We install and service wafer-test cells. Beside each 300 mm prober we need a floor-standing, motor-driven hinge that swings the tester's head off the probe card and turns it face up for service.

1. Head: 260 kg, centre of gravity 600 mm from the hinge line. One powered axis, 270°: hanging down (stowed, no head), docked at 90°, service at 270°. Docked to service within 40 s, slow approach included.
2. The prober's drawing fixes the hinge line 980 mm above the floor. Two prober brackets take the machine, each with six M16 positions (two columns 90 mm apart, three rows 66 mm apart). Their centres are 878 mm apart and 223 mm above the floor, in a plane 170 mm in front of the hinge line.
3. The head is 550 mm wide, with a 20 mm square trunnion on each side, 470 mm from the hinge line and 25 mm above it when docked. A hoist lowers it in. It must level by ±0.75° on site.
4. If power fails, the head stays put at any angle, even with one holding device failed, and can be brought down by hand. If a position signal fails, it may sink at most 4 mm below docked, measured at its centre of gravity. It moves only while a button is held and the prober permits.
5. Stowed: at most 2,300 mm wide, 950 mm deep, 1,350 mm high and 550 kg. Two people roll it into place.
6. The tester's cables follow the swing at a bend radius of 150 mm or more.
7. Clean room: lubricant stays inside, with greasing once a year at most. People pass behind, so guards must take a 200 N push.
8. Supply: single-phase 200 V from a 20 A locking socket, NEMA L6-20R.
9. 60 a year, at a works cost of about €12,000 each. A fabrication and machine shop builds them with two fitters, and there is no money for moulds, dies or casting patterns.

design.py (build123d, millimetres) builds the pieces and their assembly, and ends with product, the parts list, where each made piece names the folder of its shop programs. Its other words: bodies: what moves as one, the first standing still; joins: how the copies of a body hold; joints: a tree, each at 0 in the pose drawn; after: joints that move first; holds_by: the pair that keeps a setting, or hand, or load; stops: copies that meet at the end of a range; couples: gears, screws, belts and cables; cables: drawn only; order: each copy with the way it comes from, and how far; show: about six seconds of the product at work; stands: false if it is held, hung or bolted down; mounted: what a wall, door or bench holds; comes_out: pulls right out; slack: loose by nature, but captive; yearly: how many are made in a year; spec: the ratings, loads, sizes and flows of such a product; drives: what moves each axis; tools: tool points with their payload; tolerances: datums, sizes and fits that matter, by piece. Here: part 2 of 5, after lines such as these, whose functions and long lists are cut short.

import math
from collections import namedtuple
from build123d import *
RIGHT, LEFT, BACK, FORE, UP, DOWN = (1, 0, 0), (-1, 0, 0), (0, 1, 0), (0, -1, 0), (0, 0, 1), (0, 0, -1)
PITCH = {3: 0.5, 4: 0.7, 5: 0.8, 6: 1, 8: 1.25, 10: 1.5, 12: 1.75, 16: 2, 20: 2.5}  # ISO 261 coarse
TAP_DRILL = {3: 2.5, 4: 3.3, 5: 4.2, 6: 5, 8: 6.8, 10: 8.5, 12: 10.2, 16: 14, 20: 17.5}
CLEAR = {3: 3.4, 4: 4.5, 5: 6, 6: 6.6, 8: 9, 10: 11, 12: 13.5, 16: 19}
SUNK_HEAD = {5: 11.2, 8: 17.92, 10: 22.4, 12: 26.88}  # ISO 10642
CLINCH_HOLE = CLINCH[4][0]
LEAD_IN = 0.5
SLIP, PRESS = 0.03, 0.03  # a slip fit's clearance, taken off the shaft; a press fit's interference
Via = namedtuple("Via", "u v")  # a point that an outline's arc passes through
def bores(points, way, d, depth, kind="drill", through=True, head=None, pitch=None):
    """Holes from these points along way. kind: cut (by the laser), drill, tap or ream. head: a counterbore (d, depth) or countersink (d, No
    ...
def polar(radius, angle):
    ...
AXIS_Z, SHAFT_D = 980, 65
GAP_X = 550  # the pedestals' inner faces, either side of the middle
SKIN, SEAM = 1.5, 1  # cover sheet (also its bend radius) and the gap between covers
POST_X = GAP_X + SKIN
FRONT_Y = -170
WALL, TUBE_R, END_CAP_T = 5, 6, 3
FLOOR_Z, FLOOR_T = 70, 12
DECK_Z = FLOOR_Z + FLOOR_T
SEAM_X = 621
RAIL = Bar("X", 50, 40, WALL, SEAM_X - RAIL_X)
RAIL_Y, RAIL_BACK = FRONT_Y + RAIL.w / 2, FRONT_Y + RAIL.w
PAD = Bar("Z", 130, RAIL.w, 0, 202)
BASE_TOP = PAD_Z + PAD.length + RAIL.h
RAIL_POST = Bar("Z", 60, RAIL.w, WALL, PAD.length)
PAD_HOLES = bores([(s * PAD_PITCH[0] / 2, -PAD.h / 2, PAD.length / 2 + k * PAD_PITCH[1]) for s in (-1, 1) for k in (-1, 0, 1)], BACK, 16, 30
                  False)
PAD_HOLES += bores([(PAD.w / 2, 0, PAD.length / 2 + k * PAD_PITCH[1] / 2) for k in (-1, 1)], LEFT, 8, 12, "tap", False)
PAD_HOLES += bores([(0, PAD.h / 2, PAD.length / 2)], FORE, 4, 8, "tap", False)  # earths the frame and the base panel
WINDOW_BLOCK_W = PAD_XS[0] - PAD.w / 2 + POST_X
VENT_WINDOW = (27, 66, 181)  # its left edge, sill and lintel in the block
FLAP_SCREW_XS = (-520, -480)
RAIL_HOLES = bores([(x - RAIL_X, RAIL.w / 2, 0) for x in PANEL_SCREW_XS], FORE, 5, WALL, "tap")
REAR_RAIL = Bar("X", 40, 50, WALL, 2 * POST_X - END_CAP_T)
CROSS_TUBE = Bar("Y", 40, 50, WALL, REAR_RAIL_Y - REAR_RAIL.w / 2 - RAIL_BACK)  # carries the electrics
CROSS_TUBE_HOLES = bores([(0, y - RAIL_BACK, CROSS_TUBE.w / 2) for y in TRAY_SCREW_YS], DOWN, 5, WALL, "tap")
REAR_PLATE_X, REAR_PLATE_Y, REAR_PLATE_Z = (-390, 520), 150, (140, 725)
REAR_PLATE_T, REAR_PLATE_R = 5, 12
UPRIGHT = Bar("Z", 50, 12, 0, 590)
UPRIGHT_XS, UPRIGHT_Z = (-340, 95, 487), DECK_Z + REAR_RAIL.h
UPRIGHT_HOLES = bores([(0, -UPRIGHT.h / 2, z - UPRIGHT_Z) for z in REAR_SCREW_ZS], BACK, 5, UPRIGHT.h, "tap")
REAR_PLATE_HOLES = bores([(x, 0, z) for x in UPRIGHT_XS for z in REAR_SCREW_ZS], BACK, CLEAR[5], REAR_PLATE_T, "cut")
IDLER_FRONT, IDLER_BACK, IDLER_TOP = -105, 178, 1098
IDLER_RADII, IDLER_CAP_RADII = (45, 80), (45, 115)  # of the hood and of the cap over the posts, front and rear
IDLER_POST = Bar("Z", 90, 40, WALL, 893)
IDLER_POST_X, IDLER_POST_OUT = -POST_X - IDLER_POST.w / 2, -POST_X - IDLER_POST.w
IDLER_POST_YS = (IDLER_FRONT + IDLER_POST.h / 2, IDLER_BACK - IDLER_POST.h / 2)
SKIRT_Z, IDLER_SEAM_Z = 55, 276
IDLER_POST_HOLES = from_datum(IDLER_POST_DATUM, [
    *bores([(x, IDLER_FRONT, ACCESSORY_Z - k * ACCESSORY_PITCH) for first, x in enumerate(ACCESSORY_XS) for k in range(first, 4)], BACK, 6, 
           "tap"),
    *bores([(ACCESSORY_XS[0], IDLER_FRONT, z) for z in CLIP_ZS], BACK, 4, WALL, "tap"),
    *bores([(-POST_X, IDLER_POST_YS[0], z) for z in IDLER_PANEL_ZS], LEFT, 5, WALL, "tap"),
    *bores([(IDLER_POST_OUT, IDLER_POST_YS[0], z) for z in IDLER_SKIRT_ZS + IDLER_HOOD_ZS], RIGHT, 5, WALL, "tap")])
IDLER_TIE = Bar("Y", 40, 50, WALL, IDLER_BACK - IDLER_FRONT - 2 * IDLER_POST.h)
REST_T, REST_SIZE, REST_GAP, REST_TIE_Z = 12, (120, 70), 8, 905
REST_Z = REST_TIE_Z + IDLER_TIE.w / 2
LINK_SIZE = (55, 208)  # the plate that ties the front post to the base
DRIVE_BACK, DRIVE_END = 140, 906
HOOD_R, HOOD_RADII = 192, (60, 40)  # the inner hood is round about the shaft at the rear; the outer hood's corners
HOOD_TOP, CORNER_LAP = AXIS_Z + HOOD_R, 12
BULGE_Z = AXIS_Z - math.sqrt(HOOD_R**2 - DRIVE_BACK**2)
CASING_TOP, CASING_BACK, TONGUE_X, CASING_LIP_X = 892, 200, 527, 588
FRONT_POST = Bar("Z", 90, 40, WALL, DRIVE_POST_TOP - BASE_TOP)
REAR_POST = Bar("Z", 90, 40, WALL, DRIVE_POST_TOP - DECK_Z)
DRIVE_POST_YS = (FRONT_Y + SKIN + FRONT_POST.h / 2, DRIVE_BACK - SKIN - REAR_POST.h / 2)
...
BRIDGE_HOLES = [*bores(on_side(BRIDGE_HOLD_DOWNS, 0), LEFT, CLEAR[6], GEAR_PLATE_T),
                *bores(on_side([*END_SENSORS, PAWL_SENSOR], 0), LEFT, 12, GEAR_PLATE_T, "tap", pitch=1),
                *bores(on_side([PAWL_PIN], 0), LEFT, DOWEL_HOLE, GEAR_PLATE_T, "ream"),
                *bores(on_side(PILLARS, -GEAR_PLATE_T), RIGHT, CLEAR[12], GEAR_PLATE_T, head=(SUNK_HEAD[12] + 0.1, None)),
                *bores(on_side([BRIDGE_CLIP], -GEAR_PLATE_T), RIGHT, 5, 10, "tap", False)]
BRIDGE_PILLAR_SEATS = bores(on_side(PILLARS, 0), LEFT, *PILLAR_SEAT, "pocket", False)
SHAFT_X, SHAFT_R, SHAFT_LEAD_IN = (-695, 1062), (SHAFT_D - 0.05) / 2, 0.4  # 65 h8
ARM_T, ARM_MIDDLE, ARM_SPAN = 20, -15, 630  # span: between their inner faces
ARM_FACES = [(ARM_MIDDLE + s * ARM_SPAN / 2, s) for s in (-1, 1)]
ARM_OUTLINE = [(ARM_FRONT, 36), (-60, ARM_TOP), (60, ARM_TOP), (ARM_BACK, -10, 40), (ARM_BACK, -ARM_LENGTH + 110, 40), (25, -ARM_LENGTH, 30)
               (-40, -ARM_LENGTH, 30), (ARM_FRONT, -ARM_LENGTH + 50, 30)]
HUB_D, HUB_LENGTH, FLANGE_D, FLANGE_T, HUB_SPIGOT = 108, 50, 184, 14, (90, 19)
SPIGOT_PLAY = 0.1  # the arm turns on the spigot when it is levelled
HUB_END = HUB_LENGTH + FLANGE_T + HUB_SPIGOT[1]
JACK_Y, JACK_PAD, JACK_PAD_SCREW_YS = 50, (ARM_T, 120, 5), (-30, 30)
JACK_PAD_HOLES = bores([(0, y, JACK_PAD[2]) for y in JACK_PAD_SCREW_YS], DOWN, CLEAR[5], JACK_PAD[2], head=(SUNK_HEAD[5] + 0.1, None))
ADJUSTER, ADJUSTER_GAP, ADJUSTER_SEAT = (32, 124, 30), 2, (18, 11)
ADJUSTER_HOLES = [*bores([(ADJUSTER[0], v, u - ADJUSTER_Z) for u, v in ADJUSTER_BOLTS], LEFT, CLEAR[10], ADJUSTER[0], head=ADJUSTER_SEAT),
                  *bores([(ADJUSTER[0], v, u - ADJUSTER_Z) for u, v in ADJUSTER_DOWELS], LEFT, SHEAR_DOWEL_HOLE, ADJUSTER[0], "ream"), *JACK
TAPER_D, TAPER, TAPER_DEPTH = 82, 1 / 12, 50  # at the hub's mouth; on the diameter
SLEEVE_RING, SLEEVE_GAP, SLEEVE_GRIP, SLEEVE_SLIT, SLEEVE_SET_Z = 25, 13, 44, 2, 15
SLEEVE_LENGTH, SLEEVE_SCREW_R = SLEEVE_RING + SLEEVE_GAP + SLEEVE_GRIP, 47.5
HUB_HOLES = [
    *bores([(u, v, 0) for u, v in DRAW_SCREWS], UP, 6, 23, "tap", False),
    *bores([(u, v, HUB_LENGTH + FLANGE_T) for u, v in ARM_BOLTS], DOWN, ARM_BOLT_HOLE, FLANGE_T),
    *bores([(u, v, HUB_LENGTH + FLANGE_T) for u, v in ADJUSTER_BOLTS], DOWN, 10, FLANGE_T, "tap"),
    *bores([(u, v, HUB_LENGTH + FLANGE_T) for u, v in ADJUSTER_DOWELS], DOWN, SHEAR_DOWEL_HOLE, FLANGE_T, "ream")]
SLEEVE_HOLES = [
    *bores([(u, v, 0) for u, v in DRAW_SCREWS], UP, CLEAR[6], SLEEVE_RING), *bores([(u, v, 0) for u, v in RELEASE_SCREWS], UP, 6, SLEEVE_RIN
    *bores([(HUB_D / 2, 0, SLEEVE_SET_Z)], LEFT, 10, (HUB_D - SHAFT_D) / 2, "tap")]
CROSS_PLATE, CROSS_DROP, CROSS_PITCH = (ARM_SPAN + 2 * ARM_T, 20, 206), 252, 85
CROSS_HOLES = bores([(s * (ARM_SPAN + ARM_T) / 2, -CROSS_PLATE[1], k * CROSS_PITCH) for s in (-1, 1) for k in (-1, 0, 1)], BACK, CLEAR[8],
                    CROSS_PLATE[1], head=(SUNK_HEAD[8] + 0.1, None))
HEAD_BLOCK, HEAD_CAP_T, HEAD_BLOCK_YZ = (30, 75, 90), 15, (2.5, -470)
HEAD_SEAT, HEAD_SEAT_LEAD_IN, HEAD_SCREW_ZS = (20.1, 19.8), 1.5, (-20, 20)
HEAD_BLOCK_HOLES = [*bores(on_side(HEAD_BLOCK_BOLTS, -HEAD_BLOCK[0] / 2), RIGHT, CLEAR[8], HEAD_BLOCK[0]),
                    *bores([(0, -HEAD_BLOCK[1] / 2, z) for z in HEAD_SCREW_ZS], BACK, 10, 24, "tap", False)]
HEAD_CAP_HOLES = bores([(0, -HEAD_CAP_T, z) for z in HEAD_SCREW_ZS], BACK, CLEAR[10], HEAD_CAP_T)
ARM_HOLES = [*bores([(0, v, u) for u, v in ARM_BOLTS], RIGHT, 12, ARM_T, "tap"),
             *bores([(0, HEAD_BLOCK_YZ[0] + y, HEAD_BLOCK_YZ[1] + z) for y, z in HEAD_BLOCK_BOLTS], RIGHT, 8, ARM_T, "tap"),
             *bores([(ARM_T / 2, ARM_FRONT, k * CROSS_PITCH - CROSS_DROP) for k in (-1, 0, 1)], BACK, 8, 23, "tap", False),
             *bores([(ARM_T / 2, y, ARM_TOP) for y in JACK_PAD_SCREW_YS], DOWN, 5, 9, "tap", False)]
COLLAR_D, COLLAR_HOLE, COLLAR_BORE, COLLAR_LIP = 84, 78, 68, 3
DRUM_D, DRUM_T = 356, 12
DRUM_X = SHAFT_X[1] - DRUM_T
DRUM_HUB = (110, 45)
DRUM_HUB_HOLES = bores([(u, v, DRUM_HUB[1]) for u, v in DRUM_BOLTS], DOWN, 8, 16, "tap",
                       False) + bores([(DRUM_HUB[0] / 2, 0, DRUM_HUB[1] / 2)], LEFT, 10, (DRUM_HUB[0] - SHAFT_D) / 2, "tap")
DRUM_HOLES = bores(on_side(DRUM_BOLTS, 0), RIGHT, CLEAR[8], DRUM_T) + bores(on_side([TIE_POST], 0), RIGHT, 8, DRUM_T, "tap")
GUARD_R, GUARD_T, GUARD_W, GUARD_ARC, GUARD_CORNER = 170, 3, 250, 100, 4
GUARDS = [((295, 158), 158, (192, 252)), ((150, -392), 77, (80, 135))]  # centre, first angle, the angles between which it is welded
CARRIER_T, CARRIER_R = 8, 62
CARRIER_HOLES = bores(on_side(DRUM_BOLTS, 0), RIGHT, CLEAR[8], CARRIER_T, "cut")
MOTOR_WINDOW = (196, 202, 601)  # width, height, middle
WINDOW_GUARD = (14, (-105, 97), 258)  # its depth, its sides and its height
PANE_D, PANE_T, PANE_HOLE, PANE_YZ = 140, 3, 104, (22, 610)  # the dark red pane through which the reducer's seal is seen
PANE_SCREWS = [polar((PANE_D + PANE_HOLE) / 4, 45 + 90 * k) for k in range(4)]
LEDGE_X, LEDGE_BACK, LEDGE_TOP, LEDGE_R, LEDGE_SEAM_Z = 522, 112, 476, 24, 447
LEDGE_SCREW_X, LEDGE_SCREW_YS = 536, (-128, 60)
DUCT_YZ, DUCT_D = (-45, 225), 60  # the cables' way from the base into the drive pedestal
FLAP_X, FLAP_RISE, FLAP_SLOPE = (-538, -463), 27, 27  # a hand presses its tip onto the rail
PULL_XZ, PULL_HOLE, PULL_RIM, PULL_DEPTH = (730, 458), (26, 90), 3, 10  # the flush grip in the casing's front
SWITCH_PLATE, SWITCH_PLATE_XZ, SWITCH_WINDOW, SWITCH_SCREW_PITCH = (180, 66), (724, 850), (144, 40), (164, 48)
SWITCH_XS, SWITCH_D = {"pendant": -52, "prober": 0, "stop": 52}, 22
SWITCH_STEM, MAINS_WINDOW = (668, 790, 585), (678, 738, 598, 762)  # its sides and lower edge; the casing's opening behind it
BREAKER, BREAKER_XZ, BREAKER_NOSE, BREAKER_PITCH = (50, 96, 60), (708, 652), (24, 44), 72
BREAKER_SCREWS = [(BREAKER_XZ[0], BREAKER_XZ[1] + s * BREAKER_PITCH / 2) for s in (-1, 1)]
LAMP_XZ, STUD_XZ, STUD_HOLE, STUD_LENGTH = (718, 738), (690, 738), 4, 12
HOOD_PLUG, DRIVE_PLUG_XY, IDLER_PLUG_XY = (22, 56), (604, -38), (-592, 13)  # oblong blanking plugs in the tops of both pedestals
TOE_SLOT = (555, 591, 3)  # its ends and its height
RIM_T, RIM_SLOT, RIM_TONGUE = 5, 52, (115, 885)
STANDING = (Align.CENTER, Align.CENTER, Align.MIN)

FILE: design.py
def outline(plane, points):
    """A closed sketch through (u, v), (u, v, corner radius) and Via points."""
    path, n = [], len(points)
    for k, p in enumerate(points):
        if isinstance(p, Via) or len(p) == 2:
            path.append(p)
            continue
        corner = Vector(p[:2])
        a, b = ((Vector(tuple(q[:2])) - corner).normalized() for q in (points[k - 1], points[(k + 1) % n]))
        half = math.acos(a.dot(b)) / 2
        tangent, rise = p[2] / math.tan(half), p[2] / math.sin(half) - p[2]
        first, crown, last = corner + a * tangent, corner + (a + b).normalized() * rise, corner + b * tangent
        path += [(first.X, first.Y), Via(crown.X, crown.Y), (last.X, last.Y)]
    with BuildSketch(plane) as sketch:
        with BuildLine():
            for k, p in enumerate(path):
                q = path[(k + 1) % len(path)]
                if isinstance(q, Via):
                    ThreePointArc(p, tuple(q), path[(k + 2) % len(path)])
                elif not isinstance(p, Via) and math.dist(p, q) > 1e-6:
                    Line(p, q)
        make_face()
    return sketch.sketch


def bent(plane, points, t=SKIN):
    """The section of bent sheet: one face runs through the points, the metal lies to their left. A third number is an inside radius."""
    near, far = [], []
    for k, p in enumerate(points):
        here = Vector(p[:2])
        ways = [(Vector(b[:2]) - Vector(a[:2])).normalized()
                for a, b in ((points[max(k - 1, 0)], p), (p, points[min(k + 1, len(points) - 1)])) if a is not b]
        lefts = [Vector(-w.Y, w.X) for w in ways]
        there = here + (lefts[0] + lefts[-1]) * (t / (1 + lefts[0].dot(lefts[-1])))
        r = p[2] if len(p) > 2 else t
        radii = [(), ()] if len(ways) == 1 else [(r + t,), (r,)] if ways[0].cross(ways[1]).Z > 0 else [(r,), (r + t,)]
        near.append((here.X, here.Y, *radii[0]))
        far.append((there.X, there.Y, *radii[1]))
    return outline(plane, near + far[::-1])


def rectangle(u0, u1, v0, v1, r=None):
    return [(u, v, r) if r else (u, v) for u, v in ((u0, v0), (u1, v0), (u1, v1), (u0, v1))]


def centred(u, v, w, h, r=None):
    return rectangle(u - w / 2, u + w / 2, v - h / 2, v + h / 2, r)


def side(x):
    """The sketch plane (y, z) at this x."""
    return Plane.YZ.offset(x)


def front(y):
    """The sketch plane (x, z) at this y."""
    return Plane.XZ.offset(-y)


def level(z):
    return Plane.XY.offset(z)


def core_of(hole):
    """A tapped or reamed hole's drill, and how deep its full diameter goes."""
    if hole.kind == "tap":
        core = TAP_DRILL[hole.d] if hole.pitch == PITCH[hole.d] else hole.d - hole.pitch
        return core, hole.depth + (0 if hole.through else 3 * hole.pitch)
    return round(hole.d - 0.2, 1) if hole.kind == "ream" else hole.d, hole.depth


def cut_holes(holes):
    """Cuts a table of holes from the part that is being built. Blind tapped holes end in the drill's point."""
    tools = []
    for hole in holes:
        r, over = hole.d / 2, 2 if hole.depth > 4 * SKIN else 0.5
        section = [(r, -0.5), (r, hole.depth + over * (hole.through and hole.kind == "tap"))]
        if hole.head:
            head_r, sunk = hole.head[0] / 2, hole.head[1]
            section = [(head_r, -0.5), (head_r, sunk or 0), (r, sunk or head_r - r), section[1]]
        tip = section[-1][1]
        if hole.kind == "tap" and not hole.through:
            core, depth = core_of(hole)
            section += [(core / 2, hole.depth), (core / 2, depth)]
            tip = depth + core / 2 / math.tan(math.radians(59))
        face = Face(Wire.make_polygon([(u, 0, v) for u, v in [(0, -0.5), *section, (0, tip)]]))
        tools.append(Plane(hole.at, z_dir=hole.way).location * Solid.revolve(face, 360, Axis.Z))
    if tools:
        add(tools, mode=Mode.SUBTRACT)


def cut_seat(at, way, d, depth):
    """A bored seat with its lead-in."""
    with Locations(Plane(at, z_dir=way)):
        Cylinder(d / 2, depth, align=STANDING, mode=Mode.SUBTRACT)
        Cone(d / 2 + LEAD_IN, d / 2, LEAD_IN, align=STANDING, mode=Mode.SUBTRACT)


def turned(section):
    """Revolves a half section [(radius, z), ...] about z."""
    revolve(outline(Plane.XZ, section), Axis.Z)


def chamfered(section):
    """A half section whose corners (radius, z, c) are broken by c."""
    points = []
    for k, p in enumerate(section):
        ends = (section[k - 1], section[(k + 1) % len(section)])
        points += [tuple(a + (b - a) * p[2] / math.dist(p[:2], q[:2]) for a, b in zip(p[:2], q[:2])) for q in ends] if len(p) > 2 else [p]
    return points


def tip_radius(gear):
    return gear.module * (gear.teeth + 2) / 2


def tooth_gap(gear, z):
    """One gap of a 20 degree involute gear, on +x. Below the involute lies the fillet that the hob's tip leaves."""
    pitch_r, pressure, dedendum = gear.module * gear.teeth / 2, math.radians(20), 1.25 * gear.module
    base, root, out, width = pitch_r * math.cos(pressure), pitch_r - dedendum, tip_radius(gear) + 0.2, math.pi * gear.module / 2 + BACKLASH
    involute = lambda r: math.tan(a := math.acos(min(base / r, 1))) - a
    tip, steepest, flank = HOB_TIP * gear.module, math.pi / 2 - pressure, []
    land = width / 2 - dedendum * math.tan(pressure) - tip * math.tan(steepest / 2)
    for slope in map(math.radians, (0, 35, 57)):
        roll = (dedendum - tip) * math.tan(slope)
        across, height = roll + tip * math.sin(slope), root + tip * (1 - math.cos(slope))
        flank.append((math.hypot(across, height), (land - roll) / pitch_r + math.atan(across / height)))
    form = math.hypot(pitch_r * math.sin(pressure) - (dedendum - tip * (1 - math.sin(pressure))) / math.sin(pressure), base)
    flank += [(r, width / 2 / pitch_r - involute(pitch_r) + involute(r)) for r in (form + (out - form) * k / 4 for k in range(5))]
    flanks = [[polar(r, s * math.degrees(half)) for r, half in flank] for s in (-1, 1)]
    with BuildSketch(level(z)) as gap:
        with BuildLine():
            for points in flanks:
                Spline(*points)
            Line(flanks[0][0], flanks[1][0])
            ThreePointArc(flanks[0][-1], (out, 0), flanks[1][-1])
        make_face()
    return gap.sketch


def cut_teeth(gear, z):
    """Cuts the teeth from z upward, with a tooth on +x."""
    gap = extrude(tooth_gap(gear, z), gear.width, dir=UP, mode=Mode.PRIVATE)
    with PolarLocations(0, gear.teeth, start_angle=180 / gear.teeth):
        add(gap, mode=Mode.SUBTRACT)


def cut_keyway(bore, key, length, turns=(0,)):
    """The broached grooves of a hub, turned by these angles from +x."""
    for turn in turns:
        extrude(outline(Plane.XY.rotated((0, 0, turn)), rectangle(0, bore / 2 + key.proud, -key.w / 2, key.w / 2)), length, dir=UP, mode=Mode.SUBTRACT)


def cut_key_seat(d, key, z, turn=0):
    """The milled pocket for a key in a shaft along z, turned by this angle from +x."""
    floor = Plane.YZ.rotated((0, 0, turn)).offset(d / 2 - key.sunk)
    extrude(outline(floor, centred(0, z, key.w, key.length, key.w / 2)), key.h, dir=floor.z_dir, mode=Mode.SUBTRACT)


def slot(a, b, width):
    """The outline of a slot between the centres of its round ends."""
    angle = math.degrees(math.atan2(b[1] - a[1], b[0] - a[0]))
    rim = lambda centre, turn: tuple(c + v for c, v in zip(centre, polar(width / 2, angle + turn)))
    return [rim(b, -90), Via(*rim(b, 0)), rim(b, 90), rim(a, 90), Via(*rim(a, 180)), rim(a, 270)]


def slab(plane, points, t, mode=Mode.ADD):
    """Extrudes an outline by t: toward +x from a side plane, +y from a front plane, +z from a level one."""
    extrude(outline(plane, points), t, dir=tuple(abs(v) for v in plane.z_dir), mode=mode)


def fold(plane, points, width, t=SKIN):
    """Extrudes a bent section, in the same directions as slab."""
    extrude(bent(plane, points, t), width, dir=tuple(abs(v) for v in plane.z_dir))


def sawn(bar, holes=()):
    """A length of tube or bar from its origin along its axis, with its holes."""
    with BuildPart() as piece:
        with BuildSketch({"X": Plane.YZ, "Y": Plane.ZX, "Z": Plane.XY}[bar.axis]):
            if bar.wall:
                RectangleRounded(bar.w, bar.h, TUBE_R)
                RectangleRounded(bar.w - 2 * bar.wall, bar.h - 2 * bar.wall, TUBE_R - bar.wall, mode=Mode.SUBTRACT)
            else:
                Rectangle(bar.w, bar.h)
        extrude(amount=bar.length)
        cut_holes(holes)
    return piece.part


def plate(plane, points, t, holes=()):
    """A flat piece cut from plate, with its holes."""
    with BuildPart() as piece:
        slab(plane, points, t)
        cut_holes(holes)
    return piece.part


def shifted(points, u, v):
    return [(p[0] - u, p[1] - v, *p[2:]) for p in points]


def screw_holes(points, way, d=CLEAR[5]):
    return bores(points, way, d, SKIN, "cut")


# ================================================================ welded frame
def make_base_rail():
    return sawn(RAIL, RAIL_HOLES)


def make_rail_cap():
    return plate(side(0), centred(0, 0, RAIL.w, RAIL.h, TUBE_R), END_CAP_T)


def make_prober_pad():
    return sawn(PAD, PAD_HOLES)


def make_rail_post():
    return sawn(RAIL_POST)


def make_window_block():
    edge, sill, lintel = VENT_WINDOW
    w = WINDOW_BLOCK_W
    return plate(front(0), [(0, 0), (w, 0), (w, sill), (edge, sill, 4), (edge, lintel, 4), (w, lintel), (w, PAD.length), (0, PAD.length)], RAIL.w)


def make_rear_rail():
    return sawn(REAR_RAIL)


def make_cross_tube():
    return sawn(CROSS_TUBE, CROSS_TUBE_HOLES)


def make_upright():
    return sawn(UPRIGHT, UPRIGHT_HOLES)


def make_idler_post():
    return sawn(IDLER_POST, IDLER_POST_HOLES)


def make_idler_tie():
    return sawn(IDLER_TIE)


def make_idler_link():
    return plate(side(0), rectangle(0, LINK_SIZE[0], 0, LINK_SIZE[1]), FLOOR_T)


def make_front_post():
    return sawn(FRONT_POST, FRONT_POST_HOLES)


def make_rear_post():
    return sawn(REAR_POST, REAR_POST_HOLES)


def make_front_gear_post():
    return sawn(FRONT_GEAR_POST, FRONT_GEAR_POST_HOLES)


def make_rear_gear_post():
    return sawn(REAR_GEAR_POST, REAR_GEAR_POST_HOLES)


def make_side_tie():
    return sawn(SIDE_TIE)


def make_rear_tie():
    half, rise = REAR_POST.h / 2 - TUBE_R, GEAR_POST_YS[1] - DRIVE_POST_YS[1]
    return plate(level(-REAR_TIE_T / 2), [(0, -half), (SIDE_TIE.length, rise - half), (SIDE_TIE.length, rise + half), (0, half)], REAR_TIE_T)


def make_end_tie():
    return sawn(END_TIE, END_TIE_HOLES)


def make_seat_block():
    """Faced after welding, square to the shaft's line."""
    return sawn(SEAT, SEAT_HOLES)


def make_idler_seat():
    return sawn(IDLER_SEAT, IDLER_SEAT_HOLES)


def make_shaft_rest():
    half, height, r, axis = REST_SIZE[0] / 2, REST_SIZE[1], SHAFT_D / 2 + REST_GAP, AXIS_Z - REST_Z
    horn = [(half, 0), (half, height), (r + 7, height), (r, axis)]
    return plate(side(-REST_T / 2), [*horn, Via(0, axis - r), *[(-y, z) for y, z in horn[::-1]]], REST_T)


def make_casing_lug():
    w, h = CASING_LUG_SIZE
    with BuildPart() as piece:
        slab(front(0), [(0, 0), (w, 0, 5), (w, h, 5), (0, h)], LUG_T)
        slab(front(0), rectangle(18, w - 18, 40, h - 28, 10), LUG_T, Mode.SUBTRACT)
        cut_holes(CASING_LUG_HOLES)
    return piece.part


def make_cover_lug():
    return plate(side(0), [(0, 0), (LUG_SIZE[0], 0, 5), (*LUG_SIZE, 5), (0, LUG_SIZE[1])], LUG_T, LUG_HOLES)


def make_idler_floor_plate():
    return plate(level(0), shifted(IDLER_FLOOR_OUTLINE, *IDLER_FLOOR_DATUM[:2]), FLOOR_T, IDLER_FLOOR_HOLES)


def make_drive_floor_plate():
    return plate(level(0), shifted(DRIVE_FLOOR_OUTLINE, *DRIVE_FLOOR_DATUM[:2]), FLOOR_T, DRIVE_FLOOR_HOLES)


def make_rear_plate():
    return plate(front(0), rectangle(*REAR_PLATE_X, *REAR_PLATE_Z, REAR_PLATE_R), REAR_PLATE_T, REAR_PLATE_HOLES)


# ================================================================ outrigger and feet
def make_outrigger_beam():
    return sawn(OUTRIGGER, OUTRIGGER_HOLES)


def make_outrigger_cap():
    return plate(front(0), centred(0, 0, OUTRIGGER.h, OUTRIGGER.w, TUBE_R), END_CAP_T)


def make_outrigger_bracket():
    w = BRACKET_X[1] - BRACKET_X[0]
    return plate(level(0), [(0, BRACKET_Y[0], 10), (w, BRACKET_Y[0]), (w, BRACKET_Y[1]), (0, BRACKET_Y[1], 10)], FLOOR_T, BRACKET_HOLES)


def make_caster_lug():
    """From the caster's stem."""
    tip, half = CASTER_REACH - CASTER_LUG_SIZE[0], CASTER_LUG_SIZE[1] / 2
    return plate(level(0), [(tip, -half, 15), (CASTER_REACH, -half), (CASTER_REACH, half), (tip, half, 15)], FLOOR_T, CASTER_LUG_HOLES)


def make_foot_lug():
    length, half = FOOT_LUG_SIZE[0], FOOT_LUG_SIZE[1] / 2
    heel = TUBE_R - OUTRIGGER.h / 2
    return plate(level(0), [(heel, -half, 8), (OUTRIGGER.h / 2, -half, 20), (heel + length, -half / 2, 15), (heel + length, half / 2, 15),
                            (OUTRIGGER.h / 2, half, 20), (heel, half, 8)], FOOT_LUG_T, FOOT_LUG_HOLES)


def make_floor_pad():
    return plate(level(0), centred(0, 0, FOOT_PAD, FOOT_PAD, 12), FOOT_PAD_T, FOOT_PAD_HOLES)


# ================================================================ bearing plates and gear train
def make_gear_plate():
    """Carries the main bearing, the countershaft and the gear motor, so that one set-up fixes both centre distances."""
    with BuildPart() as piece:
        slab(side(0), GEAR_PLATE_OUTLINE, GEAR_PLATE_T)
        slab(side(0), rectangle(*GEAR_PLATE_WINDOW, 15), GEAR_PLATE_T, Mode.SUBTRACT)
        slab(side(0), slot(*SENSOR_SLOT, SENSOR_SLOT_W), GEAR_PLATE_T, Mode.SUBTRACT)
        cut_seat((0, 0, 0), RIGHT, UNIT_PILOT_D, GEAR_PLATE_T)
        cut_seat((0, 0, -COUNTER_DROP), RIGHT, BALL_BEARING[1], BALL_BEARING[2])
        cut_holes(bores([(0, 0, -COUNTER_DROP)], RIGHT, BEARING_SHOULDER_D, GEAR_PLATE_T))
        cut_seat((0, *MOTOR_YZ), RIGHT, MOTOR_PILOT_D, GEAR_PLATE_T)
        cut_seat((0, *PAWL_YZ), RIGHT, PAWL_JOURNAL_D, GEAR_PLATE_T)
        cut_holes(GEAR_PLATE_HOLES)
    return piece.part


def make_idler_plate():
    r, low, aft = IDLER_PLATE_R, IDLER_SEAT_Z - AXIS_Z, IDLER_BACK - 4
    with BuildPart() as piece:
        slab(side(-IDLER_PLATE_T), [(-r, low, 10), (aft, low, 10), (aft, low + IDLER_SEAT.length, 20), polar(r, 25), Via(0, r), (-r, 0)], IDLER_PLATE_T)
        slab(side(-IDLER_PLATE_T), centred(sum(IDLER_POST_YS) / 2, low + 96, 190, 125, 25), IDLER_PLATE_T, Mode.SUBTRACT)
        cut_seat((0, 0, 0), LEFT, UNIT_PILOT_D, IDLER_PLATE_T)
        cut_holes(IDLER_PLATE_HOLES)
    return piece.part


def make_bridge():
    """Stands on four pillars, and holds the inner bearings of the main gear, the countershaft and the pawl; the main gear's is free to slide."""
    (low_y, low_z), (high_y, high_z), ear = LOW_PILLAR, FRONT_PILLAR, BRIDGE_EAR_R
    foot = [(35, -COUNTER_DROP - BRIDGE_R, 30), (low_y + ear, low_z - ear, 15), (low_y + ear, low_z + ear, 15), (60, -115, 40)]
    fore = [(-15, 104, 20), (high_y + ear, high_z + ear, 20), (high_y - ear, high_z + ear, 20), (high_y - ear, high_z - ear, 20),
            (-108, 20, 60), (-126, -60, 20)]
    with BuildPart() as piece:
        slab(side(-GEAR_PLATE_T), foot + PAWL_LUG + fore + [(-y, z, r) for y, z, r in foot[::-1]], GEAR_PLATE_T)
        cut_seat((0, 0, 0), LEFT, HUB_BEARING[1], GEAR_PLATE_T)
        cut_seat((0, 0, -COUNTER_DROP), LEFT, BALL_BEARING[1], BALL_BEARING[2] + END_PLAY)
        cut_seat((0, *PAWL_YZ), LEFT, PAWL_JOURNAL_D, GEAR_PLATE_T)
        cut_holes(bores([(0, 0, -COUNTER_DROP)], LEFT, BEARING_SHOULDER_D, GEAR_PLATE_T))
        cut_holes(BRIDGE_HOLES)
        cut_holes(BRIDGE_PILLAR_SEATS)
    return piece.part


def make_dock_pawl():
    """From its pivot, with its screw along x."""
    half, (tail, tail_w), tail_angle = PAWL_W / 2, PAWL_TAIL, BODY_TO_PIN + PAWL_LIFT + PIN_TO_TAIL
    on_tail = lambda along, across: tuple(a + b for a, b in zip(polar(along, tail_angle), polar(across, tail_angle + 90)))
    throat = on_tail((half - on_tail(0, -tail_w / 2)[1]) / math.sin(math.radians(tail_angle)), -tail_w / 2)
    with BuildPart() as piece:
        slab(level(0), [(math.sqrt(PAWL_EYE_R**2 - half**2), -half), (PAWL_LENGTH, -half, 2), (PAWL_LENGTH, half, 2), (*throat, PAWL_THROAT_R),
                        (*on_tail(tail, -tail_w / 2), 4), (*on_tail(tail, tail_w / 2), 4), on_tail(math.sqrt(PAWL_EYE_R**2 - tail_w**2 / 4), tail_w / 2),
                        Via(-PAWL_EYE_R, 0)], PAWL_T)
        cut_seat((0, 0, PAWL_T), DOWN, PAWL_BORE, PAWL_T)
        cut_keyway(PAWL_BORE, PAWL_KEY, PAWL_T, [PAWL_KEY_TURN])
        cut_holes(PAWL_HOLES)
    return piece.part

def pawl_shaft_section():
    """z from the pawl's inner face. Its shoulders lie between the bridge and the gear plate."""
    journal, seat, body, stub = (d / 2 for d in (PAWL_JOURNAL_D - PAWL_PLAY, PAWL_BORE + PAWL_GRIP, PAWL_SHAFT_D, LEVER_SEAT_D - LEVER_PLAY))
    start, inner, outer, lever = (x - PAWL_X for x in (BRIDGE_IN, BRIDGE_OUT + PAWL_END_PLAY, PLATE_IN - PAWL_END_PLAY, LEVER_X))
    return chamfered([(0, start), (journal, start, 1), (journal, inner), (seat, inner, LEAD_IN), (seat, PAWL_T), (body, PAWL_T, 0.2),
                      (body, outer, LEAD_IN), (journal, outer), (journal, lever, 1), (stub, lever), (stub, PAWL_SHAFT_END, LEAD_IN), (0, PAWL_SHAFT_END)])


def make_pawl_shaft():
    """The pawl's key and the lever's flat both lie on +x."""
    with BuildPart() as piece:
        turned(pawl_shaft_section())
        cut_key_seat(PAWL_BORE, PAWL_KEY, PAWL_T / 2)
        slab(level(LEVER_X - PAWL_X), rectangle(LEVER_FLAT - LEVER_PLAY / 2, LEVER_SEAT_D, -LEVER_SEAT_D, LEVER_SEAT_D), LEVER_T, Mode.SUBTRACT)
        cut_holes(PAWL_SHAFT_HOLES)
    return piece.part


def make_pawl_lever():
    """Its weight helps the pawl to fall."""
    (eye, tip), flat = LEVER_RADII, PAWL_KEY_TURN - LEVER_TURN
    flank, corner = math.degrees(math.acos((eye - tip) / LEVER_LENGTH)), math.degrees(math.acos(2 * LEVER_FLAT / LEVER_SEAT_D))
    on_tip = lambda angle: (LEVER_LENGTH + polar(tip, angle)[0], polar(tip, angle)[1])
    on_seat = lambda angle: polar(LEVER_SEAT_D / 2, flat + angle)
    with BuildPart() as piece:
        slab(level(0), [polar(eye, flank), Via(-eye, 0), polar(eye, -flank), on_tip(-flank), Via(*on_tip(0)), on_tip(flank)], LEVER_T)
        slab(level(0), [on_seat(corner), Via(*on_seat(180)), on_seat(-corner)], LEVER_T, Mode.SUBTRACT)
        cut_holes(LEVER_HOLES)
    return piece.part


def pillar_section():
    r, spigot, long = PILLAR_D / 2, (PILLAR_SPIGOT[0] - SLIP) / 2, PILLAR_SPIGOT[1]
    return chamfered([(0, -long), (spigot, -long, LEAD_IN), (spigot, 0), (r, 0, LEAD_IN), (r, PILLAR_LENGTH, LEAD_IN), (spigot, PILLAR_LENGTH),
                      (spigot, PILLAR_LENGTH + long, LEAD_IN), (0, PILLAR_LENGTH + long)])


def make_pillar():
    with BuildPart() as piece:
        turned(pillar_section())
        cut_holes(PILLAR_HOLES)
    return piece.part


def main_gear_section(stock=0):
    bore, tip, hub, stub = SHAFT_D / 2 - stock, tip_radius(MAIN_GEAR), GEAR_HUB_D / 2, GEAR_STUB_D / 2
    journal = (HUB_BEARING[0] + BEARING_GRIP) / 2 + stock
    return chamfered([(bore, 0, 1), (tip, 0, 1), (tip, MAIN_GEAR.width, 1), (hub, MAIN_GEAR.width), (hub, GEAR_JOURNAL_Z, LEAD_IN),
                      (journal, GEAR_JOURNAL_Z), (journal, CIRCLIP_Z + 1), (stub, CIRCLIP_Z + 2), (stub, GEAR_LENGTH, 1), (bore, GEAR_LENGTH, 1)])


def make_main_gear():
    with BuildPart() as piece:
        turned(main_gear_section())
        revolve(outline(Plane.XZ, rectangle(CIRCLIP_GROOVE[0] / 2, GEAR_HUB_D / 2, CIRCLIP_Z, CIRCLIP_Z + CIRCLIP_GROOVE[1])), Axis.Z, mode=Mode.SUBTRACT)
        cut_teeth(MAIN_GEAR, 0)
        cut_keyway(SHAFT_D, MAIN_KEY, GEAR_LENGTH, KEY_PAIR)
        cut_holes(MAIN_GEAR_HOLES + bores([DOG_SEAT], UP, DOG_SHANK_D, MAIN_GEAR.width))
    return piece.part


def countershaft_section(stock=0):
    """The counter gear's seat is a slip fit, so that the bearing passes it and the gear comes off by hand."""
    journal, seat = (BALL_BEARING[0] + BEARING_GRIP) / 2 + stock, (BALL_BEARING[0] - SLIP) / 2 + stock
    shoulder, tip = COUNTER_SHOULDER_D / 2, tip_radius(MAIN_PINION)
    inner, outer, teeth_end = BALL_BEARING[2], PLATE_IN - COUNTER_X, PINION_Z + MAIN_PINION.width
    step = [(journal, WHEEL_X - COUNTER_X), (seat, WHEEL_X - COUNTER_X)] if not stock else []
    return chamfered([(0, 0), (journal, 0, 1), (journal, inner), (shoulder, inner, LEAD_IN), (shoulder, PINION_Z, 1), (tip, PINION_Z, 1),
                      (tip, teeth_end, 1),
                      (shoulder, teeth_end, 1), (shoulder, outer, LEAD_IN), (journal, outer), *step, (seat if step else journal, COUNTER_LENGTH, 1),
                      (0, COUNTER_LENGTH)])


def make_countershaft():
    with BuildPart() as piece:
        turned(countershaft_section())
        cut_teeth(MAIN_PINION, PINION_Z)
        for turn in KEY_PAIR:
            cut_key_seat(BALL_BEARING[0], COUNTER_KEY, COUNTER_KEY_Z, turn)
        cut_holes(COUNTERSHAFT_HOLES)
    return piece.part


def counter_wheel_section(stock=0):
    bore, tip, hub, nose = BALL_BEARING[0] / 2 - stock, tip_radius(COUNTER_WHEEL), WHEEL_HUB_D / 2, WHEEL_NOSE[0] / 2
    rim, floor = WHEEL_LENGTH - COUNTER_WHEEL.width, WHEEL_LENGTH - RECESS[1]
    return chamfered([(bore, 0, 1), (nose, 0), (nose, WHEEL_NOSE[1]), (hub, WHEEL_NOSE[1], 1), (hub, rim), (tip, rim, 1), (tip, WHEEL_LENGTH, 1),
                      (RECESS[0] / 2, WHEEL_LENGTH, LEAD_IN), (RECESS[0] / 2, floor), (bore, floor, LEAD_IN)])


def make_counter_gear():
    with BuildPart() as piece:
        turned(counter_wheel_section())
        cut_teeth(COUNTER_WHEEL, WHEEL_LENGTH - COUNTER_WHEEL.width)
        cut_keyway(BALL_BEARING[0], COUNTER_KEY, WHEEL_LENGTH, KEY_PAIR)
        cut_holes(COUNTER_WHEEL_HOLES)
    return piece.part


def motor_pinion_section(stock=0):
    bore, tip, hub, end = MOTOR_SHAFT_D / 2 - stock, tip_radius(MOTOR_PINION), MOTOR_PINION_HUB_D / 2, MOTOR_PINION_LENGTH
    rim, floor = end - MOTOR_PINION.width, end - RECESS[1]
    return chamfered([(bore, 0, 1), (hub, 0, 1), (hub, rim), (tip, rim, 1), (tip, end, 1), (RECESS[0] / 2, end, LEAD_IN), (RECESS[0] / 2, floor),
                      (bore, floor, LEAD_IN)])


def make_motor_pinion():
    with BuildPart() as piece:
        turned(motor_pinion_section())
        cut_teeth(MOTOR_PINION, MOTOR_PINION_LENGTH - MOTOR_PINION.width)
        cut_keyway(MOTOR_SHAFT_D, MOTOR_KEY, MOTOR_PINION_LENGTH)
    return piece.part


def end_washer_section():
    """Countersunk for an ISO 10642 M10."""
    r, t, bore, head = END_WASHER[0] / 2, END_WASHER[1], CLEAR[10] / 2 + 1, SUNK_HEAD[10] / 2
    return chamfered([(bore, 0), (r, 0, LEAD_IN), (r, t, LEAD_IN), (head, t), (bore, t - head + bore)])


def make_end_washer():
    with BuildPart() as piece:
        turned(end_washer_section())
    return piece.part


def stop_dog_section(stock=0):
    """z from its shoulder toward the gear plate."""
    r, shank_r, nose, through = DOG_D / 2, (DOG_SHANK_D + PRESS) / 2 + stock, DOG_NOSE[0] / 2, -MAIN_GEAR.width
    return chamfered([(0, through - DOG_NOSE[1]), (nose, through - DOG_NOSE[1], 1), (nose, through - 1), (shank_r, through), (shank_r, 0),
                      (r, 0, LEAD_IN), (r, DOG_LENGTH, LEAD_IN), (0, DOG_LENGTH)])


def make_stop_dog():
    """Its head meets the end stops and is the target of the docking sensors; its nose meets the dock pawl and is the target of the end sensors."""
    with BuildPart() as piece:
        turned(stop_dog_section())
    return piece.part


def make_stop_block():
    length, width, height = STOP_SIZE
    return plate(level(0), rectangle(0, length, -width / 2, width / 2), height, STOP_HOLES)


# ================================================================ swing link
SLEEVE_XS = [x - s * (HUB_LENGTH + FLANGE_T + SLEEVE_RING + SLEEVE_GAP) for x, s in ARM_FACES]  # the rings' inner faces
ARM_KEY_Z = SLEEVE_RING + SLEEVE_GAP + HUB_END - 2 - ARM_KEY.length / 2  # one key runs through sleeve and hub
SHAFT_KEYS = [*[(MAIN_KEY, GEAR_OUT - GEAR_LENGTH / 2 - SHAFT_X[0], turn) for turn in KEY_PAIR], (DRUM_KEY, DRUM_X - DRUM_HUB[1] / 2 - SHAFT_X[0], 0),
              *[(ARM_KEY, x + s * ARM_KEY_Z - SHAFT_X[0], 0) for x, (_, s) in zip(SLEEVE_XS, ARM_FACES)]]
SHAFT_HOLES = bores([(SHAFT_D / 2, 0, GEAR_OUT - GEAR_LENGTH - SET_COLLAR[1] / 2 - SHAFT_X[0])], LEFT, *SET_COLLAR_SEAT, "pocket", False)


def make_main_shaft():
    """Ground bar of one diameter, for bearings that lock by set screws."""
    length = SHAFT_X[1] - SHAFT_X[0]
    with BuildPart() as piece:
        turned(chamfered([(0, 0), (SHAFT_R, 0, SHAFT_LEAD_IN), (SHAFT_R, length, SHAFT_LEAD_IN), (0, length)]))
        for key, z, turn in SHAFT_KEYS:
            cut_key_seat(SHAFT_D, key, z, turn)
        cut_holes(SHAFT_HOLES)
    return piece.part


def arm_hub_section():
    body, flange, spigot, free = HUB_D / 2, FLANGE_D / 2, (HUB_SPIGOT[0] - SPIGOT_PLAY) / 2, SHAFT_D / 2 + 0.5
    face = HUB_LENGTH + FLANGE_T
    return chamfered([(TAPER_D / 2, 0, LEAD_IN), (body, 0, LEAD_IN), (body, HUB_LENGTH), (flange, HUB_LENGTH, 1), (flange, face, 1), (spigot, face),
                      (spigot, HUB_END, 1), (free, HUB_END, LEAD_IN), (free, TAPER_DEPTH), ((TAPER_D - TAPER * TAPER_DEPTH) / 2, TAPER_DEPTH)])


def make_arm_hub():
    with BuildPart() as piece:
        turned(arm_hub_section())
        cut_keyway(SHAFT_D, ARM_KEY, HUB_END)
        cut_holes(HUB_HOLES)
    return piece.part


def taper_sleeve_section():
    bore, ring = SHAFT_D / 2, HUB_D / 2
    return chamfered([(bore, 0, 1), (ring, 0, 1), (ring, SLEEVE_RING, LEAD_IN), ((TAPER_D + TAPER * SLEEVE_GAP) / 2, SLEEVE_RING),
                      ((TAPER_D - TAPER * SLEEVE_GRIP) / 2, SLEEVE_LENGTH, LEAD_IN), (bore, SLEEVE_LENGTH, 1)])


def make_taper_sleeve():
    """A slit, keyed bush: six screws draw it into the hub's taper and close it on the shaft, four press it out again."""
    with BuildPart() as piece:
        turned(taper_sleeve_section())
        cut_keyway(SHAFT_D, ARM_KEY, SLEEVE_LENGTH)
        slab(level(0), rectangle(-HUB_D, 0, -SLEEVE_SLIT / 2, SLEEVE_SLIT / 2), SLEEVE_LENGTH, Mode.SUBTRACT)
        cut_holes(SLEEVE_HOLES)
    return piece.part


def make_arm():
    with BuildPart() as piece:
        slab(side(0), ARM_OUTLINE, ARM_T)
        cut_seat((0, 0, 0), RIGHT, HUB_SPIGOT[0], ARM_T / 2)
        cut_seat((ARM_T, 0, 0), LEFT, HUB_SPIGOT[0], ARM_T / 2)
        cut_holes(ARM_HOLES)
    return piece.part


def make_adjuster_block():
    """Screwed to the hub's flange; its two jack screws bear on the arm's root, either side of the shaft."""
    return plate(level(0), rectangle(0, ADJUSTER[0], -ADJUSTER[1] / 2, ADJUSTER[1] / 2), ADJUSTER[2], ADJUSTER_HOLES)


def make_jack_pad():
    return plate(level(0), centred(0, 0, *JACK_PAD[:2]), JACK_PAD[2], JACK_PAD_HOLES)


def make_cross_plate():
    length, t, height = CROSS_PLATE
    return plate(front(-t), centred(0, 0, length, height, 2), t, CROSS_HOLES)


def make_head_block():
    t, w, h = HEAD_BLOCK
    half, floor, c = HEAD_SEAT[0] / 2, HEAD_SEAT[1] - w / 2, HEAD_SEAT_LEAD_IN
    flank = [(-w / 2, half + c), (c - w / 2, half), (floor, half)]
    return plate(side(-t / 2), [*centred(0, 0, w, h), *flank, *[(y, -z) for y, z in flank[::-1]]], t, HEAD_BLOCK_HOLES)


def make_head_cap():
    return plate(front(-HEAD_CAP_T), centred(0, 0, HEAD_BLOCK[0], HEAD_BLOCK[2]), HEAD_CAP_T, HEAD_CAP_HOLES)


def drum_hub_section():
    bore, r, length = SHAFT_D / 2, DRUM_HUB[0] / 2, DRUM_HUB[1]
    return chamfered([(bore, 0, 1), (r, 0, 2), (r, length, LEAD_IN), (bore, length, 1)])


def make_drum_hub():
    with BuildPart() as piece:
        turned(drum_hub_section())
        cut_keyway(SHAFT_D, DRUM_KEY, DRUM_HUB[1])
        cut_holes(DRUM_HUB_HOLES)
    return piece.part


def make_drum_flange():
    with BuildPart() as piece:
        with BuildSketch(side(0)):
            Circle(DRUM_D / 2)
            Circle(SHAFT_D / 2 + 0.5, mode=Mode.SUBTRACT)
        extrude(amount=DRUM_T)
        cut_holes(DRUM_HOLES)
    return piece.part


def on_guard(centre, angle):
    return tuple(c + v for c, v in zip(centre, polar(GUARD_R, angle)))


def make_guard_carrier():
    (upper, _, (a, b)), (lower, _, (c, d)) = GUARDS
    points = [on_guard(upper, a), polar(CARRIER_R, 115), Via(-CARRIER_R, 0), polar(CARRIER_R, 215), on_guard(lower, d),
              Via(*on_guard(lower, (c + d) / 2)),
              on_guard(lower, c), (120, -60, 25), on_guard(upper, b), Via(*on_guard(upper, (a + b) / 2))]
    return plate(side(0), points, CARRIER_T, CARRIER_HOLES)


def make_cable_guard():
    """A rolled saddle that keeps the tester's cables from kinking."""
    inner = GUARD_R - GUARD_T
    with BuildPart() as piece:
        slab(side(0), [polar(GUARD_R, 0), Via(*polar(GUARD_R, GUARD_ARC / 2)), polar(GUARD_R, GUARD_ARC),
                       polar(inner, GUARD_ARC), Via(*polar(inner, GUARD_ARC / 2)), polar(inner, 0)], GUARD_W)
        fillet(piece.edges().sort_by(SortBy.LENGTH)[:4], GUARD_CORNER)
    return piece.part


# ================================================================ covers: x from the pedestal's inner face, y and z as on the machine
BULGE_ANGLE = math.degrees(math.atan2(BULGE_Z - AXIS_Z, DRIVE_BACK))
BEND = 2 * SKIN  # from a flange's outer face to where its bend begins


def on_hood(inset, angle):
    y, z = polar(HOOD_R - inset, angle)
    return y, AXIS_Z + z


def hood_line(inset, front_z, last_angle=BULGE_ANGLE):
    """The inner hood's contour, from its front edge over the top."""
    return [(FRONT_Y + inset, front_z), (FRONT_Y + inset, HOOD_TOP - inset, HOOD_RADII[0] - inset), on_hood(inset, 90),
            Via(*on_hood(inset, 45)), on_hood(inset, last_angle)]


def drive_x(spots):
    return [(x - GAP_X, v) for x, v in spots]


def box_line(fore, aft, top, radii, edge, inset):
    """A square hood's contour, from its front edge over the top to its rear edge."""
    return [(fore + inset, edge), (fore + inset, top - inset, radii[0] - inset), (aft - inset, top - inset, radii[1] - inset), (aft - inset, edge)]


def drive_line(inset):
    return box_line(FRONT_Y, CASING_BACK, HOOD_TOP, HOOD_RADII, CASING_TOP + SEAM, inset)


def plug_slot(x, y, shift):
    return centred(x + shift, y, *HOOD_PLUG, HOOD_PLUG[0] / 2)


def make_inner_hood():
    edge = AXIS_Z + SEAM / 2
    with BuildPart() as piece:
        slab(side(0), hood_line(0, edge) + hood_line(SKIN, edge)[::-1], SEAM_X - GAP_X)
        slab(level(HOOD_TOP - SKIN), plug_slot(*DRIVE_PLUG_XY, -GAP_X), SKIN, Mode.SUBTRACT)
        cut_holes(screw_holes(on_front(drive_x(INNER_HOOD_FRONT), FRONT_Y), BACK))
    return piece.part


def make_inner_hood_end():
    edge = AXIS_Z + SEAM / 2
    with BuildPart() as piece:
        slab(side(0), hood_line(SKIN, edge, math.degrees(math.asin(SEAM / 2 / (HOOD_R - SKIN)))), SKIN)
        cut_holes(screw_holes([(0, 0, AXIS_Z)], RIGHT, COLLAR_HOLE) + screw_holes(on_side(LUG_SCREWS[1:], 0), RIGHT))
    return piece.part


def make_drive_hood():
    holes = screw_holes(on_front(drive_x(HOOD_FRONT), FRONT_Y), BACK) + screw_holes([(x, y, HOOD_TOP) for x, y in drive_x(HOOD_TOP_SCREWS)], DOWN, CLINCH_HOLE)
    return plate(side(SEAM_X + SEAM - GAP_X), drive_line(0) + drive_line(SKIN)[::-1], DRIVE_END - SEAM_X - SEAM, holes)


def make_drive_hood_end():
    """Open below the shaft, so that the hood is drawn off the pawl's shaft and lifted with the drum in place."""
    half, edge, lintel = SERVICE_HALF + SEAM, CASING_TOP + SEAM, AXIS_Z + SEAM / 2
    notch = [(half, edge), (half, lintel), (-half, lintel), (-half, edge)]
    holes = screw_holes([(0, 0, AXIS_Z)], RIGHT, COLLAR_HOLE) + screw_holes([(0, PAWL_YZ[0], AXIS_Z + PAWL_YZ[1])], RIGHT, PAWL_SHAFT_D)
    return plate(side(0), drive_line(SKIN) + notch, SKIN, holes + screw_holes(on_side(HOOD_SIDE, 0), RIGHT))


def make_service_panel():
    """Lies flush in the drive pedestal's end"""
    holes = screw_holes([(0, 0, AXIS_Z)], RIGHT, COLLAR_HOLE) + screw_holes(on_side(SERVICE_SIDE, 0), RIGHT)
    return plate(side(0), rectangle(-SERVICE_HALF, SERVICE_HALF, SERVICE_SILL + SEAM, AXIS_Z - SEAM / 2, 3), SKIN, holes)


def make_motor_panel():
    outside = centred(*MOTOR_OPENING_YZ, *[size + 2 * PANEL_LAP for size in MOTOR_OPENING], 6)
    return plate(side(0), outside, SKIN, screw_holes(on_side(MOTOR_PANEL_SCREWS, 0), RIGHT, CLEAR[4]))


def make_drive_hood_corner():
    """Closes the square hood where it stands out behind the round one."""
    low = math.degrees(math.asin((CASING_TOP + SEAM - AXIS_Z) / (HOOD_R - CORNER_LAP)))
    return plate(side(0), [on_hood(SKIN, 90), *drive_line(SKIN)[2:], on_hood(CORNER_LAP, low), Via(*on_hood(CORNER_LAP, 45)),
                           on_hood(CORNER_LAP, 90)], SKIN)


def on_pane(x):
    return [(x, PANE_YZ[0] + y, PANE_YZ[1] + z) for y, z in PANE_SCREWS]


def make_window_guard():
    """With its pane, it shuts the window off from the gears."""
    depth, (fore, aft), height = WINDOW_GUARD
    back, toe = depth + SKIN, END_TIE_X + 10 - GAP_X
    with BuildPart() as piece:
        fold(level(GUARD_Z + BEND + SEAM), [(BEND, fore), (back, fore), (back, aft), (BEND, aft)], height - BEND - SEAM)
        fold(front(fore + BEND + SEAM), [(depth, GUARD_Z + BEND + 5), (depth, GUARD_Z), (toe, GUARD_Z)], aft - fore - 2 * (BEND + SEAM))
        cut_holes(screw_holes([(depth, *PANE_YZ)], RIGHT, PANE_HOLE) + screw_holes(on_pane(depth), RIGHT, CLINCH_HOLE))
        cut_holes(screw_holes([(x, y, GUARD_Z) for x, y in drive_x(GUARD_SCREWS)], UP))
    return piece.part


def make_window_pane():
    with BuildPart() as piece:
        with BuildSketch(side(0)):
            Circle(PANE_D / 2)
            with Locations(*PANE_SCREWS):
                Circle(CLEAR[5] / 2, mode=Mode.SUBTRACT)
        extrude(amount=PANE_T)
    return piece.part


def make_drip_tray():
    (left, right), (fore, aft) = DRIP_X, DRIP_Y
    with BuildPart() as piece:
        fold(front(fore + BEND), [(left, DRIP_H), (left, 0), (right, 0), (right, DRIP_H)], aft - fore - 2 * BEND)
        fold(side(left + BEND + SEAM), [(fore, DRIP_H), (fore, 0), (aft, 0), (aft, DRIP_H)], right - left - 2 * (BEND + SEAM))
        cut_holes(screw_holes([(x, y, 0) for x, y in DRIP_SCREWS], UP))
    return piece.part


def make_inner_panel():
    top, low, foot, width = AXIS_Z - SEAM / 2, BASE_TOP + SEAM, UPRIGHT_Z + 2, SEAM_X - GAP_X
    fore, aft, shoulder = FRONT_Y + BEND, DRIVE_BACK - BEND, BULGE_Z - SEAM
    arch_y, arch_z = DRIVE_POST_YS[1] - REAR_POST.h, LEDGE_SEAM_Z - 10
    with BuildPart() as piece:
        slab(side(0), [(fore, low), (RAIL_BACK, low), (RAIL_BACK, arch_z, 10), (arch_y, arch_z, 10), (arch_y, foot), (aft, foot),
                       (aft, on_hood(2, BULGE_ANGLE)[1]),
                       on_hood(2, BULGE_ANGLE), Via(*on_hood(2, -20)), (math.sqrt((HOOD_R - 2) ** 2 - (SEAM / 2) ** 2), top), (fore, top)], SKIN)
        fold(level(low), [(0, fore + 5), (0, FRONT_Y), (width, FRONT_Y)], top - low)
        fold(level(foot), [(width, DRIVE_BACK), (0, DRIVE_BACK), (0, aft - 5)], shoulder - 2 * SEAM - foot)
        slab(side(0), centred(0, MOTOR_WINDOW[2], *MOTOR_WINDOW[:2], 3), SKIN, Mode.SUBTRACT)
        cut_holes(screw_holes([(0, 0, AXIS_Z)], RIGHT,
                              COLLAR_HOLE) + screw_holes(on_side(INNER_PANEL_FORE + INNER_PANEL_AFT + LUG_SCREWS[:1], 0), RIGHT))
        cut_holes(screw_holes(on_front(drive_x(INNER_PANEL_FRONT), FRONT_Y),
                              BACK) + screw_holes(on_front(drive_x(INNER_PANEL_REAR), DRIVE_BACK), FORE))
    return piece.part


SWITCH_SCREWS = [(SWITCH_PLATE_XZ[0] + sx * SWITCH_SCREW_PITCH[0] / 2, SWITCH_PLATE_XZ[1] + sz * SWITCH_SCREW_PITCH[1] / 2) for sx in (-1, 1)
                 for sz in (-1, 1)]


def make_drive_casing():
    start, end = SEAM_X + SEAM - GAP_X, DRIVE_END - GAP_X
    with BuildPart() as piece:
        fold(level(SKIRT_Z), [(start, FRONT_Y), (end, FRONT_Y), (end, CASING_BACK), (start, CASING_BACK)], CASING_TOP - SKIRT_Z)
        slab(side(end - SKIN), rectangle(BRACKET_Y[0] - 2, BRACKET_Y[1] + 2, SKIRT_Z, FLOOR_Z + 2), SKIN, Mode.SUBTRACT)
        slab(side(end - SKIN), rectangle(-SERVICE_HALF - SEAM, SERVICE_HALF + SEAM, SERVICE_SILL, AXIS_Z, 4), SKIN, Mode.SUBTRACT)
        slab(side(end - SKIN), centred(*MOTOR_OPENING_YZ, *MOTOR_OPENING, 10), SKIN, Mode.SUBTRACT)
        slab(front(CASING_BACK - SKIN), centred(*drive_x([SWITCH_PLATE_XZ])[0], *SWITCH_WINDOW, 5), SKIN, Mode.SUBTRACT)
        slab(front(CASING_BACK - SKIN), shifted(rectangle(*MAINS_WINDOW, 5), GAP_X, 0), SKIN, Mode.SUBTRACT)
        slab(front(FRONT_Y), centred(*drive_x([PULL_XZ])[0], *PULL_HOLE), SKIN, Mode.SUBTRACT)
        cut_holes(screw_holes(on_front(drive_x(CASING_FRONT + CASING_FOOT), FRONT_Y), BACK))
        cut_holes(screw_holes(on_front(drive_x(CASING_REAR + SWITCH_PLATE_REAR), CASING_BACK), FORE))
        cut_holes(screw_holes(on_side(CASING_SIDE, end), LEFT) + screw_holes(on_side(MOTOR_PANEL_SCREWS, end), LEFT, CLINCH_HOLE))
        cut_holes(screw_holes(on_front(drive_x(SWITCH_SCREWS), CASING_BACK), FORE, CLINCH_HOLE))
    return piece.part


def make_casing_return():
    """Closes the casing where it stands out behind the inner panel"""
    start, lip, lap, low = SEAM_X + SEAM - GAP_X, CASING_LIP_X - GAP_X, DRIVE_BACK + SKIN, DECK_Z + 2
    with BuildPart() as piece:
        fold(level(low), [(start, CASING_BACK - SKIN - SEAM / 2), (start, lap), (lip, lap)], CASING_TOP - low)
        slab(side(lip), rectangle(DRIVE_BACK, DRIVE_BACK + 2 * BEND, BULGE_Z - BEND, CASING_TOP), start + SKIN - lip, Mode.SUBTRACT)
        cut_holes(screw_holes(on_front(drive_x(INNER_PANEL_REAR), lap), FORE))
    return piece.part


def make_toe_strip():
    """Carries the casing's lower edge on under the base rail. A piece of its own, welded to the floor plate"""
    w, h, (left, right, drop) = SEAM_X + SEAM - TONGUE_X, DECK_Z - SEAM - SKIRT_Z, TOE_SLOT
    return plate(front(0), [(0, 0), (w, 0), (w, h), (right - TONGUE_X, h), (right - TONGUE_X, h - drop), (left - TONGUE_X, h - drop),
                            (left - TONGUE_X, h), (0, h)], SKIN)


def make_switch_plate():
    """From the middle of its bar."""
    (half_w, half_h), (left, right, low) = (size / 2 for size in SWITCH_PLATE), SWITCH_STEM
    here = lambda spots: shifted(spots, *SWITCH_PLATE_XZ)
    neck = SWITCH_PLATE_XZ[1] - half_h
    with BuildPart() as piece:
        slab(front(0), [(half_w, -half_h, 5), (half_w, half_h, 5), (-half_w, half_h, 5), (-half_w, -half_h, 5),
                        *here([(left, neck, 5), (left, low, 5), (right, low, 5), (right, neck, 5)])], SKIN)
        slab(front(0), here(centred(*BREAKER_XZ, *BREAKER_NOSE, 1)), SKIN, Mode.SUBTRACT)
        cut_holes(screw_holes(on_front(here(SWITCH_SCREWS + BREAKER_SCREWS), 0), BACK, CLEAR[4]))
        cut_holes(screw_holes(on_front(here(SWITCH_PLATE_REAR), 0), BACK) + screw_holes(on_front(here([STUD_XZ]), 0), BACK, STUD_HOLE))
        cut_holes(screw_holes(on_front([(x, 0) for x in SWITCH_XS.values()] + here([LAMP_XZ]), 0), BACK, SWITCH_D + 0.3))
    return piece.part

def make_ledge_wall():
    """Closes the cable duct along the drive pedestal; x from its own outer face."""
    width, low, top, foot = GAP_X - SEAM / 2 - LEDGE_X, BASE_TOP + SEAM, LEDGE_TOP - SKIN, DECK_Z
    fore, aft, nose = FRONT_Y + BEND, LEDGE_BACK - BEND, FRONT_Y + LEDGE_R + 2
    heel = RAIL_BACK + 2
    with BuildPart() as piece:
        slab(side(0), [(fore, low), (heel, low), (heel, foot + BEND), (aft, foot + BEND), (aft, top - BEND), (fore, top - BEND, LEDGE_R - BEND)],
             SKIN)
        fold(level(low), [(0, fore + 5), (0, FRONT_Y), (width, FRONT_Y)], LEDGE_SEAM_Z - low)
        fold(level(foot + 2 * BEND), [(width, LEDGE_BACK), (0, LEDGE_BACK), (0, aft - 5)], top - foot - 4 * BEND)
        fold(front(nose), [(width, top), (0, top), (0, top - BEND - 5)], aft - BEND - nose)
        fold(front(heel + BEND), [(-width, foot), (SKIN, foot), (SKIN, foot + BEND + 5)], aft - heel - 2 * BEND)
        cut_holes(screw_holes(on_side([DUCT_YZ], 0), RIGHT, DUCT_D) + screw_holes([(x - LEDGE_X, y, foot) for x, y in LEDGE_FOOT_SCREWS], UP))
        cut_holes(screw_holes([(LEDGE_SCREW_X - LEDGE_X, y, top) for y in LEDGE_SCREW_YS], DOWN, CLINCH_HOLE))
    return piece.part


def make_ledge_cover():
    with BuildPart() as piece:
        fold(side(0), [(LEDGE_BACK, LEDGE_TOP), (FRONT_Y, LEDGE_TOP, LEDGE_R - SKIN), (FRONT_Y, LEDGE_SEAM_Z + SEAM)], GAP_X - SEAM - LEDGE_X)
        cut_holes(screw_holes([(LEDGE_SCREW_X - LEDGE_X, y, LEDGE_TOP) for y in LEDGE_SCREW_YS], DOWN, CLEAR[4]))
    return piece.part


def make_ledge_flap():
    """Sheds dirt from the corner at the idler; y from the rear face of the lid's flange, z from the top of the base."""
    run = RAIL.w
    with BuildPart() as piece:
        fold(side(0), [(SKIN, -RAIL.h + 8), (SKIN, FLAP_RISE), (-run, FLAP_RISE - run * math.tan(math.radians(FLAP_SLOPE)))], FLAP_X[1] - FLAP_X[0])
        cut_holes(screw_holes([(x - FLAP_X[0], 0, -RAIL.h / 2) for x in FLAP_SCREW_XS], BACK))
    return piece.part


IDLER_HOOD_X = IDLER_POST_OUT - SEAM
IDLER_LUG_AT = (-POST_X - RIM_T - SEAM / 2 - LUG_SIZE[0], IDLER_FRONT + SKIN + LUG_T, DECK_Z + IDLER_POST.length)
IDLER_CAP_FRONT = [(IDLER_LUG_AT[0] + LUG_HOLES[0].at[1], IDLER_LUG_AT[2] + LUG_HOLES[0].at[2])]


def idler_line(inset, edge, radii=IDLER_CAP_RADII):
    return box_line(IDLER_FRONT, IDLER_BACK, IDLER_TOP, radii, edge, inset)
